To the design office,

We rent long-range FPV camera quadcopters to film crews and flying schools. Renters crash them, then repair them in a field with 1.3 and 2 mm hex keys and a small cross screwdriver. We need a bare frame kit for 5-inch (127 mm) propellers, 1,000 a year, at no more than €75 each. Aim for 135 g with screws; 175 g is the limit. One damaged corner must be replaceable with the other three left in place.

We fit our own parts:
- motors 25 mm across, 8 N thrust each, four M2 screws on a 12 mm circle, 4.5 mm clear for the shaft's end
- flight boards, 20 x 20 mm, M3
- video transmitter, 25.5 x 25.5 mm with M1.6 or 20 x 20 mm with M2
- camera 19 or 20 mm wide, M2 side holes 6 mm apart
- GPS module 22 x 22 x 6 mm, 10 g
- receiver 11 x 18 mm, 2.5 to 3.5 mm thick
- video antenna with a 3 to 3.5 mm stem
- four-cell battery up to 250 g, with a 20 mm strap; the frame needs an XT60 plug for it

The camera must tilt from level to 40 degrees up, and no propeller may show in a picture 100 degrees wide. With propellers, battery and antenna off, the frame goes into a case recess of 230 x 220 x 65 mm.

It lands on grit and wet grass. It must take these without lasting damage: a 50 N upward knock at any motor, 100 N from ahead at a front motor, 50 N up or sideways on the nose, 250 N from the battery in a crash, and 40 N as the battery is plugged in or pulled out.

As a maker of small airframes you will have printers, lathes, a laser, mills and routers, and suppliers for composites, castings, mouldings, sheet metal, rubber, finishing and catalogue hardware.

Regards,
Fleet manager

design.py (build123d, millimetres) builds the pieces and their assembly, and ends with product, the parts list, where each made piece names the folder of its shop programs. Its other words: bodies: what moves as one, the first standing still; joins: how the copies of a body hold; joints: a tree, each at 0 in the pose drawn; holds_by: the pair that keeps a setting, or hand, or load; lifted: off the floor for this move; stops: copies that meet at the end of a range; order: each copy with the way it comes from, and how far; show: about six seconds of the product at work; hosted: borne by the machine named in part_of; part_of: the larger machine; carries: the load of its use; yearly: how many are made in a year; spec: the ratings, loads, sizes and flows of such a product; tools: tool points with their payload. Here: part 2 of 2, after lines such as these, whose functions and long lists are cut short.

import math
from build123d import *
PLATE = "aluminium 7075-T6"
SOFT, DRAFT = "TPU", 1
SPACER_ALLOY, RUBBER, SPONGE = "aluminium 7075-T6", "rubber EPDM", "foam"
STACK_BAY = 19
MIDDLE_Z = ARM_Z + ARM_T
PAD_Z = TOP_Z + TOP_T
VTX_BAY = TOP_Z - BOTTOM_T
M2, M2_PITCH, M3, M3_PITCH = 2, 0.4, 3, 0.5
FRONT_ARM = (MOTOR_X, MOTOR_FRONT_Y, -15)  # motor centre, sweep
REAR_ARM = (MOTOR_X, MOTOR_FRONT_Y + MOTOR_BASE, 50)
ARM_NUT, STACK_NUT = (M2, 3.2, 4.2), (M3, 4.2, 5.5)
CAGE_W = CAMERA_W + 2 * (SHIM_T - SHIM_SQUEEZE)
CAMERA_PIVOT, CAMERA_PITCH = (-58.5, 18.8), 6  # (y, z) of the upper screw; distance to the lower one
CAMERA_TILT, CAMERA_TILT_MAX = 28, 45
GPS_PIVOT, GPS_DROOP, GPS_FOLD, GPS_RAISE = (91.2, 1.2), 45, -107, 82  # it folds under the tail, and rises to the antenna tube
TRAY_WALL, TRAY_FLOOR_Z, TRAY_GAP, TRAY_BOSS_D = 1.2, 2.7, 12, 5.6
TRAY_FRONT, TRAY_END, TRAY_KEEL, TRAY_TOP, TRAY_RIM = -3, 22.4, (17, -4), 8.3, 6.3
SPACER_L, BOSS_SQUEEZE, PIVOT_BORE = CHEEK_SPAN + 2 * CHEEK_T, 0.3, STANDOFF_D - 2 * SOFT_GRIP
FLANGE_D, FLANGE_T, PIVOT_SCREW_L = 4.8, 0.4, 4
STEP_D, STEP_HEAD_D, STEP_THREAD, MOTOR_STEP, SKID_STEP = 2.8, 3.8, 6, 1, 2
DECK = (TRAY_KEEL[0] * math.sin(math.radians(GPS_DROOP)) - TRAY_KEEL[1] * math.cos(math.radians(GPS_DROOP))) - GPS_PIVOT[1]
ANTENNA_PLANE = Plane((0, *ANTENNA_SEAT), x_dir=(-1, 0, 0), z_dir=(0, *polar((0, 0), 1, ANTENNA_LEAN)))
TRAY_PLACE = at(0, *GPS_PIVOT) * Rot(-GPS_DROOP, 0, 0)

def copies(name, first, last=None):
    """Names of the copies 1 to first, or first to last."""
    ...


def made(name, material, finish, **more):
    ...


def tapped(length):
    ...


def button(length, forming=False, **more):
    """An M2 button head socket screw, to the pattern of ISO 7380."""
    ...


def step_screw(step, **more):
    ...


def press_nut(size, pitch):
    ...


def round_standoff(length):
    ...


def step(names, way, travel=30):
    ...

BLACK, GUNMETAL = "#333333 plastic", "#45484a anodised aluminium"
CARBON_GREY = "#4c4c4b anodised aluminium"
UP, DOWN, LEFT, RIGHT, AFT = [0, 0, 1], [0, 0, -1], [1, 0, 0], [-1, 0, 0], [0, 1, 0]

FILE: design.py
OFF_SEAT = list(ANTENNA_PLANE.z_dir)
DECK_NUTS = copies("Arm nut", 4) + copies("Stack nut", 4)
XT60 = "XT60 male panel plug with two screw ears, 30 A continuous, 60 A peak"

product = {
    "name": "5-inch long-range FPV quadcopter frame kit",
    "yearly": 1000,
    "part_of": "5-inch FPV quadcopter",  # the buyer adds motors, propellers, camera, boards and battery
    "pieces": {
        **made("Bottom plate", PLATE, CARBON_GREY),
        **made("Middle plate", PLATE, CARBON_GREY),
        **made("Top plate", PLATE, CARBON_GREY),
        **made("Front arm", PLATE, CARBON_GREY),
        **made("Rear arm", PLATE, CARBON_GREY),
        **made("Side plate", PLATE, CARBON_GREY),
        **made("Cage bar", SPACER_ALLOY, GUNMETAL, threads=tapped(CAGE_W)),
        **made("Pivot spacer", SPACER_ALLOY, GUNMETAL, threads=tapped(SPACER_L)),
        **made("Battery pad", RUBBER, "#3c3c3c rubber"),
        **made("Left camera shim", SPONGE, "#6a6a6a rubber"),
        **made("Right camera shim", SPONGE, "#6a6a6a rubber"),
        **made("Guard A", SOFT, BLACK),
        **made("Guard B", SOFT, BLACK),
        **made("Left skid", SOFT, BLACK),
        **made("Right skid", SOFT, BLACK),
        **made("Receiver holder", SOFT, BLACK),
        **made("Plug housing", SOFT, BLACK),
        **made("Antenna holder", SOFT, BLACK),
        **made("Left cheek", SOFT, BLACK),
        **made("Right cheek", SOFT, BLACK),
        **made("GPS tray", SOFT, BLACK),
        "Short standoff": round_standoff(STACK_BAY),
        "Long standoff": round_standoff(VTX_BAY),
        "XT60 body": {"bought": XT60, "material": "PA6", "finish": "#383838 plastic"},
        "XT60 pin": {"bought": XT60, "material": "brass C360", "finish": "gold"},
        "Arm nut": press_nut(ARM_NUT, M2_PITCH),
        "Holder nut": press_nut(ARM_NUT, M2_PITCH),
        "Stack nut": press_nut(STACK_NUT, M3_PITCH),
        # Every screw in a metal thread goes in with medium threadlocker: M2 at 0.2 N m, M3 at 0.6 N m
        # The holder screw and the camera screws draw up on soft pieces: finger-tight only, 0.03 N m
        "Stack screw": {"bought": "ISO7380 M3x25", "material": "steel", "finish": "zinc steel"},
        "Arm screw": button(8),
        "Skid screw": step_screw(SKID_STEP),
        "Pivot screw": button(PIVOT_SCREW_L, bought=f"flanged button head socket screw M2x{PIVOT_SCREW_L}"),
        "Standoff screw": button(6),
        "Top screw": button(6),
        "Cage screw": button(6),
        "Holder screw": button(4),
        "Cheek screw": button(7, forming=True),
        "Antenna screw": button(6, forming=True),
        "Plug screw": button(6, forming=True),
        # These go into the buyer's camera, motors and video transmitter; until the transmitter is fitted, its screws are loose
        "Camera screw": button(6, hosted=True),
        "Motor screw": step_screw(MOTOR_STEP, hosted=True),
        "Transmitter screw": {"bought": "ISO7045 M1.6x8", "material": "steel", "finish": "zinc steel", "hosted": True},
    },
    "bodies": {"frame": ["Bottom plate-1"], "tray": ["GPS tray-1"], "camera": copies("Camera screw", 4)},
    "joins": [
        *[[nut, "Middle plate-1", "press"] for nut in [*DECK_NUTS, "Holder nut-1"]],
        *[[pin, "XT60 body-1", "press"] for pin in copies("XT60 pin", 2)],
        *[["Plug housing-1", post, "press"] for post in copies("Long standoff", 3, 4)],
        ["Left cheek-1", "Long standoff-3", "press"],
        ["Right cheek-1", "Long standoff-4", "press"],
        ["Left cheek-1", "Pivot spacer-1", "press"],
        ["Right cheek-1", "Pivot spacer-1", "press"],
        # Pad and shims are cut from self-adhesive sheet
        ["Battery pad-1", "Top plate-1", "glue"],
        ["Left camera shim-1", "Side plate-1", "glue"],
        ["Right camera shim-1", "Side plate-2", "glue"],
    ],
    "joints": [
        {"name": "gps tilt", "type": "hinge", "on": "frame", "moves": "tray", "at": [0, GPS_PIVOT[0], DECK + GPS_PIVOT[1]], "axis": [1, 0, 0],
         "range": [GPS_FOLD, GPS_RAISE], "lifted": True, "holds_by": ["Left cheek-1", "GPS tray-1"]},
        {"name": "camera tilt", "type": "hinge", "on": "frame", "moves": "camera", "at": [0, CAMERA_PIVOT[0], DECK + CAMERA_PIVOT[1]], "axis": [-1, 0, 0],
         "range": [-CAMERA_TILT, CAMERA_TILT_MAX - CAMERA_TILT], "hosted": True, "holds_by": ["Camera screw-3", "Left camera shim-1"]},
    ],
    "stops": [
        {"joint": "gps tilt", "at": GPS_FOLD, "between": ["GPS tray-1", "Bottom plate-1"]},
        {"joint": "gps tilt", "at": GPS_RAISE, "between": ["GPS tray-1", "Antenna holder-1"]},
        {"joint": "camera tilt", "at": -CAMERA_TILT, "between": ["Camera screw-3", "Side plate-1"]},
        {"joint": "camera tilt", "at": CAMERA_TILT_MAX - CAMERA_TILT, "between": ["Camera screw-3", "Side plate-1"]},
    ],
    # The kit has no motors, boards or wires. Its one electric part is the battery plug (14.8 V, 60 A peak), whose cups take the buyer's leads.
    "order": [
        {"put": ["Middle plate-1"]},
        step(DECK_NUTS, UP, 10),
        step(["Holder nut-1"], DOWN, 10),
        step(["Receiver holder-1"], UP),
        step(["Holder screw-1"], UP),
        step(copies("Short standoff", 4), UP),
        step(["Left skid-1", "Right skid-1"], DOWN),
        step(copies("Skid screw", 2) + copies("Standoff screw", 2), DOWN),
        # Upside down, one arm at a time. The first arm's screws locate the plates. Each further arm slides in between them until its toes butt,
        # and gets its two screws at once; all eight stay half a turn slack until the last is in. A broken arm comes out the same way.
        step(["Rear arm-1"], DOWN),
        step(["Bottom plate-1"], DOWN),
        step(["Stack screw-3", "Arm screw-3"], DOWN),
        step(["Rear arm-2"], RIGHT, 40),
        step(["Stack screw-4", "Arm screw-4"], DOWN),
        step(["Front arm-1"], LEFT, 40),
        step(["Stack screw-1", "Arm screw-1"], DOWN),
        step(["Front arm-2"], RIGHT, 40),
        step(["Stack screw-2", "Arm screw-2"], DOWN),
        step(copies("Long standoff", 2), UP),
        step(copies("Standoff screw", 3, 4), DOWN),
        step(copies("Transmitter screw", 4), DOWN),
        {"group": "cage", "steps": [
            {"put": ["Cage bar-1"]},
            step(["Side plate-1"], LEFT),
            step(["Cage screw-1"], LEFT),
            step(["Left camera shim-1"], RIGHT, 10),
            step(["Side plate-2"], RIGHT),
            step(["Cage screw-2"], RIGHT),
            step(["Right camera shim-1"], LEFT, 10),
        ]},
        step(["@cage"], UP),
        step(["Camera screw-1", "Camera screw-3"], LEFT),
        step(["Camera screw-2", "Camera screw-4"], RIGHT),
        {"group": "gps mount", "steps": [
            {"put": ["GPS tray-1"]},
            step(["Pivot spacer-1"], LEFT, 40),
            step(["Left cheek-1"], LEFT),
            step(["Pivot screw-1"], LEFT),
            step(["Right cheek-1"], RIGHT),
            step(["Pivot screw-2"], RIGHT),
        ]},
        step(["@gps mount"], UP, 45),
        step(copies("Cheek screw", 2), DOWN),
        step(copies("Long standoff", 3, 4), UP),
        step(copies("Standoff screw", 5, 6), DOWN),
        {"group": "tail", "steps": [
            {"put": ["Plug housing-1"]},
            step(["XT60 body-1", *copies("XT60 pin", 2)], DOWN),
            step(copies("Plug screw", 2), DOWN),
            step(["Antenna holder-1"], OFF_SEAT),
            step(copies("Antenna screw", 2), OFF_SEAT),
        ]},
        step(["@tail"], UP),
        step(["Top plate-1"], UP),
        step(copies("Top screw", 8), UP),
        step(["Battery pad-1"], UP),
        step(copies("Guard A", 2) + copies("Guard B", 2), DOWN),
        step(copies("Motor screw", 16), DOWN),
    ],
    "show": [
        {"move": {"camera tilt": -CAMERA_TILT, "gps tilt": GPS_DROOP}, "seconds": 1.5},
        {"move": {"camera tilt": CAMERA_TILT_MAX - CAMERA_TILT, "gps tilt": 80}, "seconds": 1.5},
        {"move": {"camera tilt": -CAMERA_TILT / 2, "gps tilt": GPS_DROOP / 2}, "seconds": 2},
        {"move": {"camera tilt": 0, "gps tilt": 0}, "seconds": 1},
    ],
    "tools": [{"on": "GPS tray-1", "at": list((TRAY_PLACE * Pos(0, TRAY_END / 2, TRAY_FLOOR_Z)).position), "payload_kg": 0.01}],
    "carries": [{"on": ["Battery pad-1"], "newtons": 16}],  # a 250 g battery, half of the aircraft's mass, under full thrust
    "spec": {
        "grams": 135,
        "mates": [["Middle plate-1", "holes 20"], ["Bottom plate-1", "holes 25.5"], ["Front arm-1", "PCD 12"], ["Rear arm-1", "PCD 12"]],
        "loads": [
            # Full thrust of a 2005 motor with a 5-inch propeller on the left arms, and a knock on the right ones
            *[{"on": f"{name}-{k}", "newtons": newtons, "way": UP, "at": [side * arm[0], arm[1], DECK + MIDDLE_Z]}
              for name, arm in (("Front arm", FRONT_ARM), ("Rear arm", REAR_ARM)) for k, side, newtons in ((1, 1, 8), (2, -1, 50))],
            {"on": "Front arm-1", "newtons": 100, "way": AFT, "at": [*FRONT_ARM[:2], DECK + MIDDLE_Z]},  # a frontal hit on a motor
            {"on": "Top plate-1", "newtons": 250, "way": DOWN, "at": [0, 0, DECK + PAD_Z]},  # the battery in a 100 g crash
            *[{"on": "Cage bar-1", "newtons": 50, "way": way} for way in (UP, LEFT)],  # a knock on the nose
            *[{"on": "XT60 body-1", "newtons": 40, "way": way} for way in (DOWN, UP)],  # the battery plugged in and pulled out
        ],
    },
}
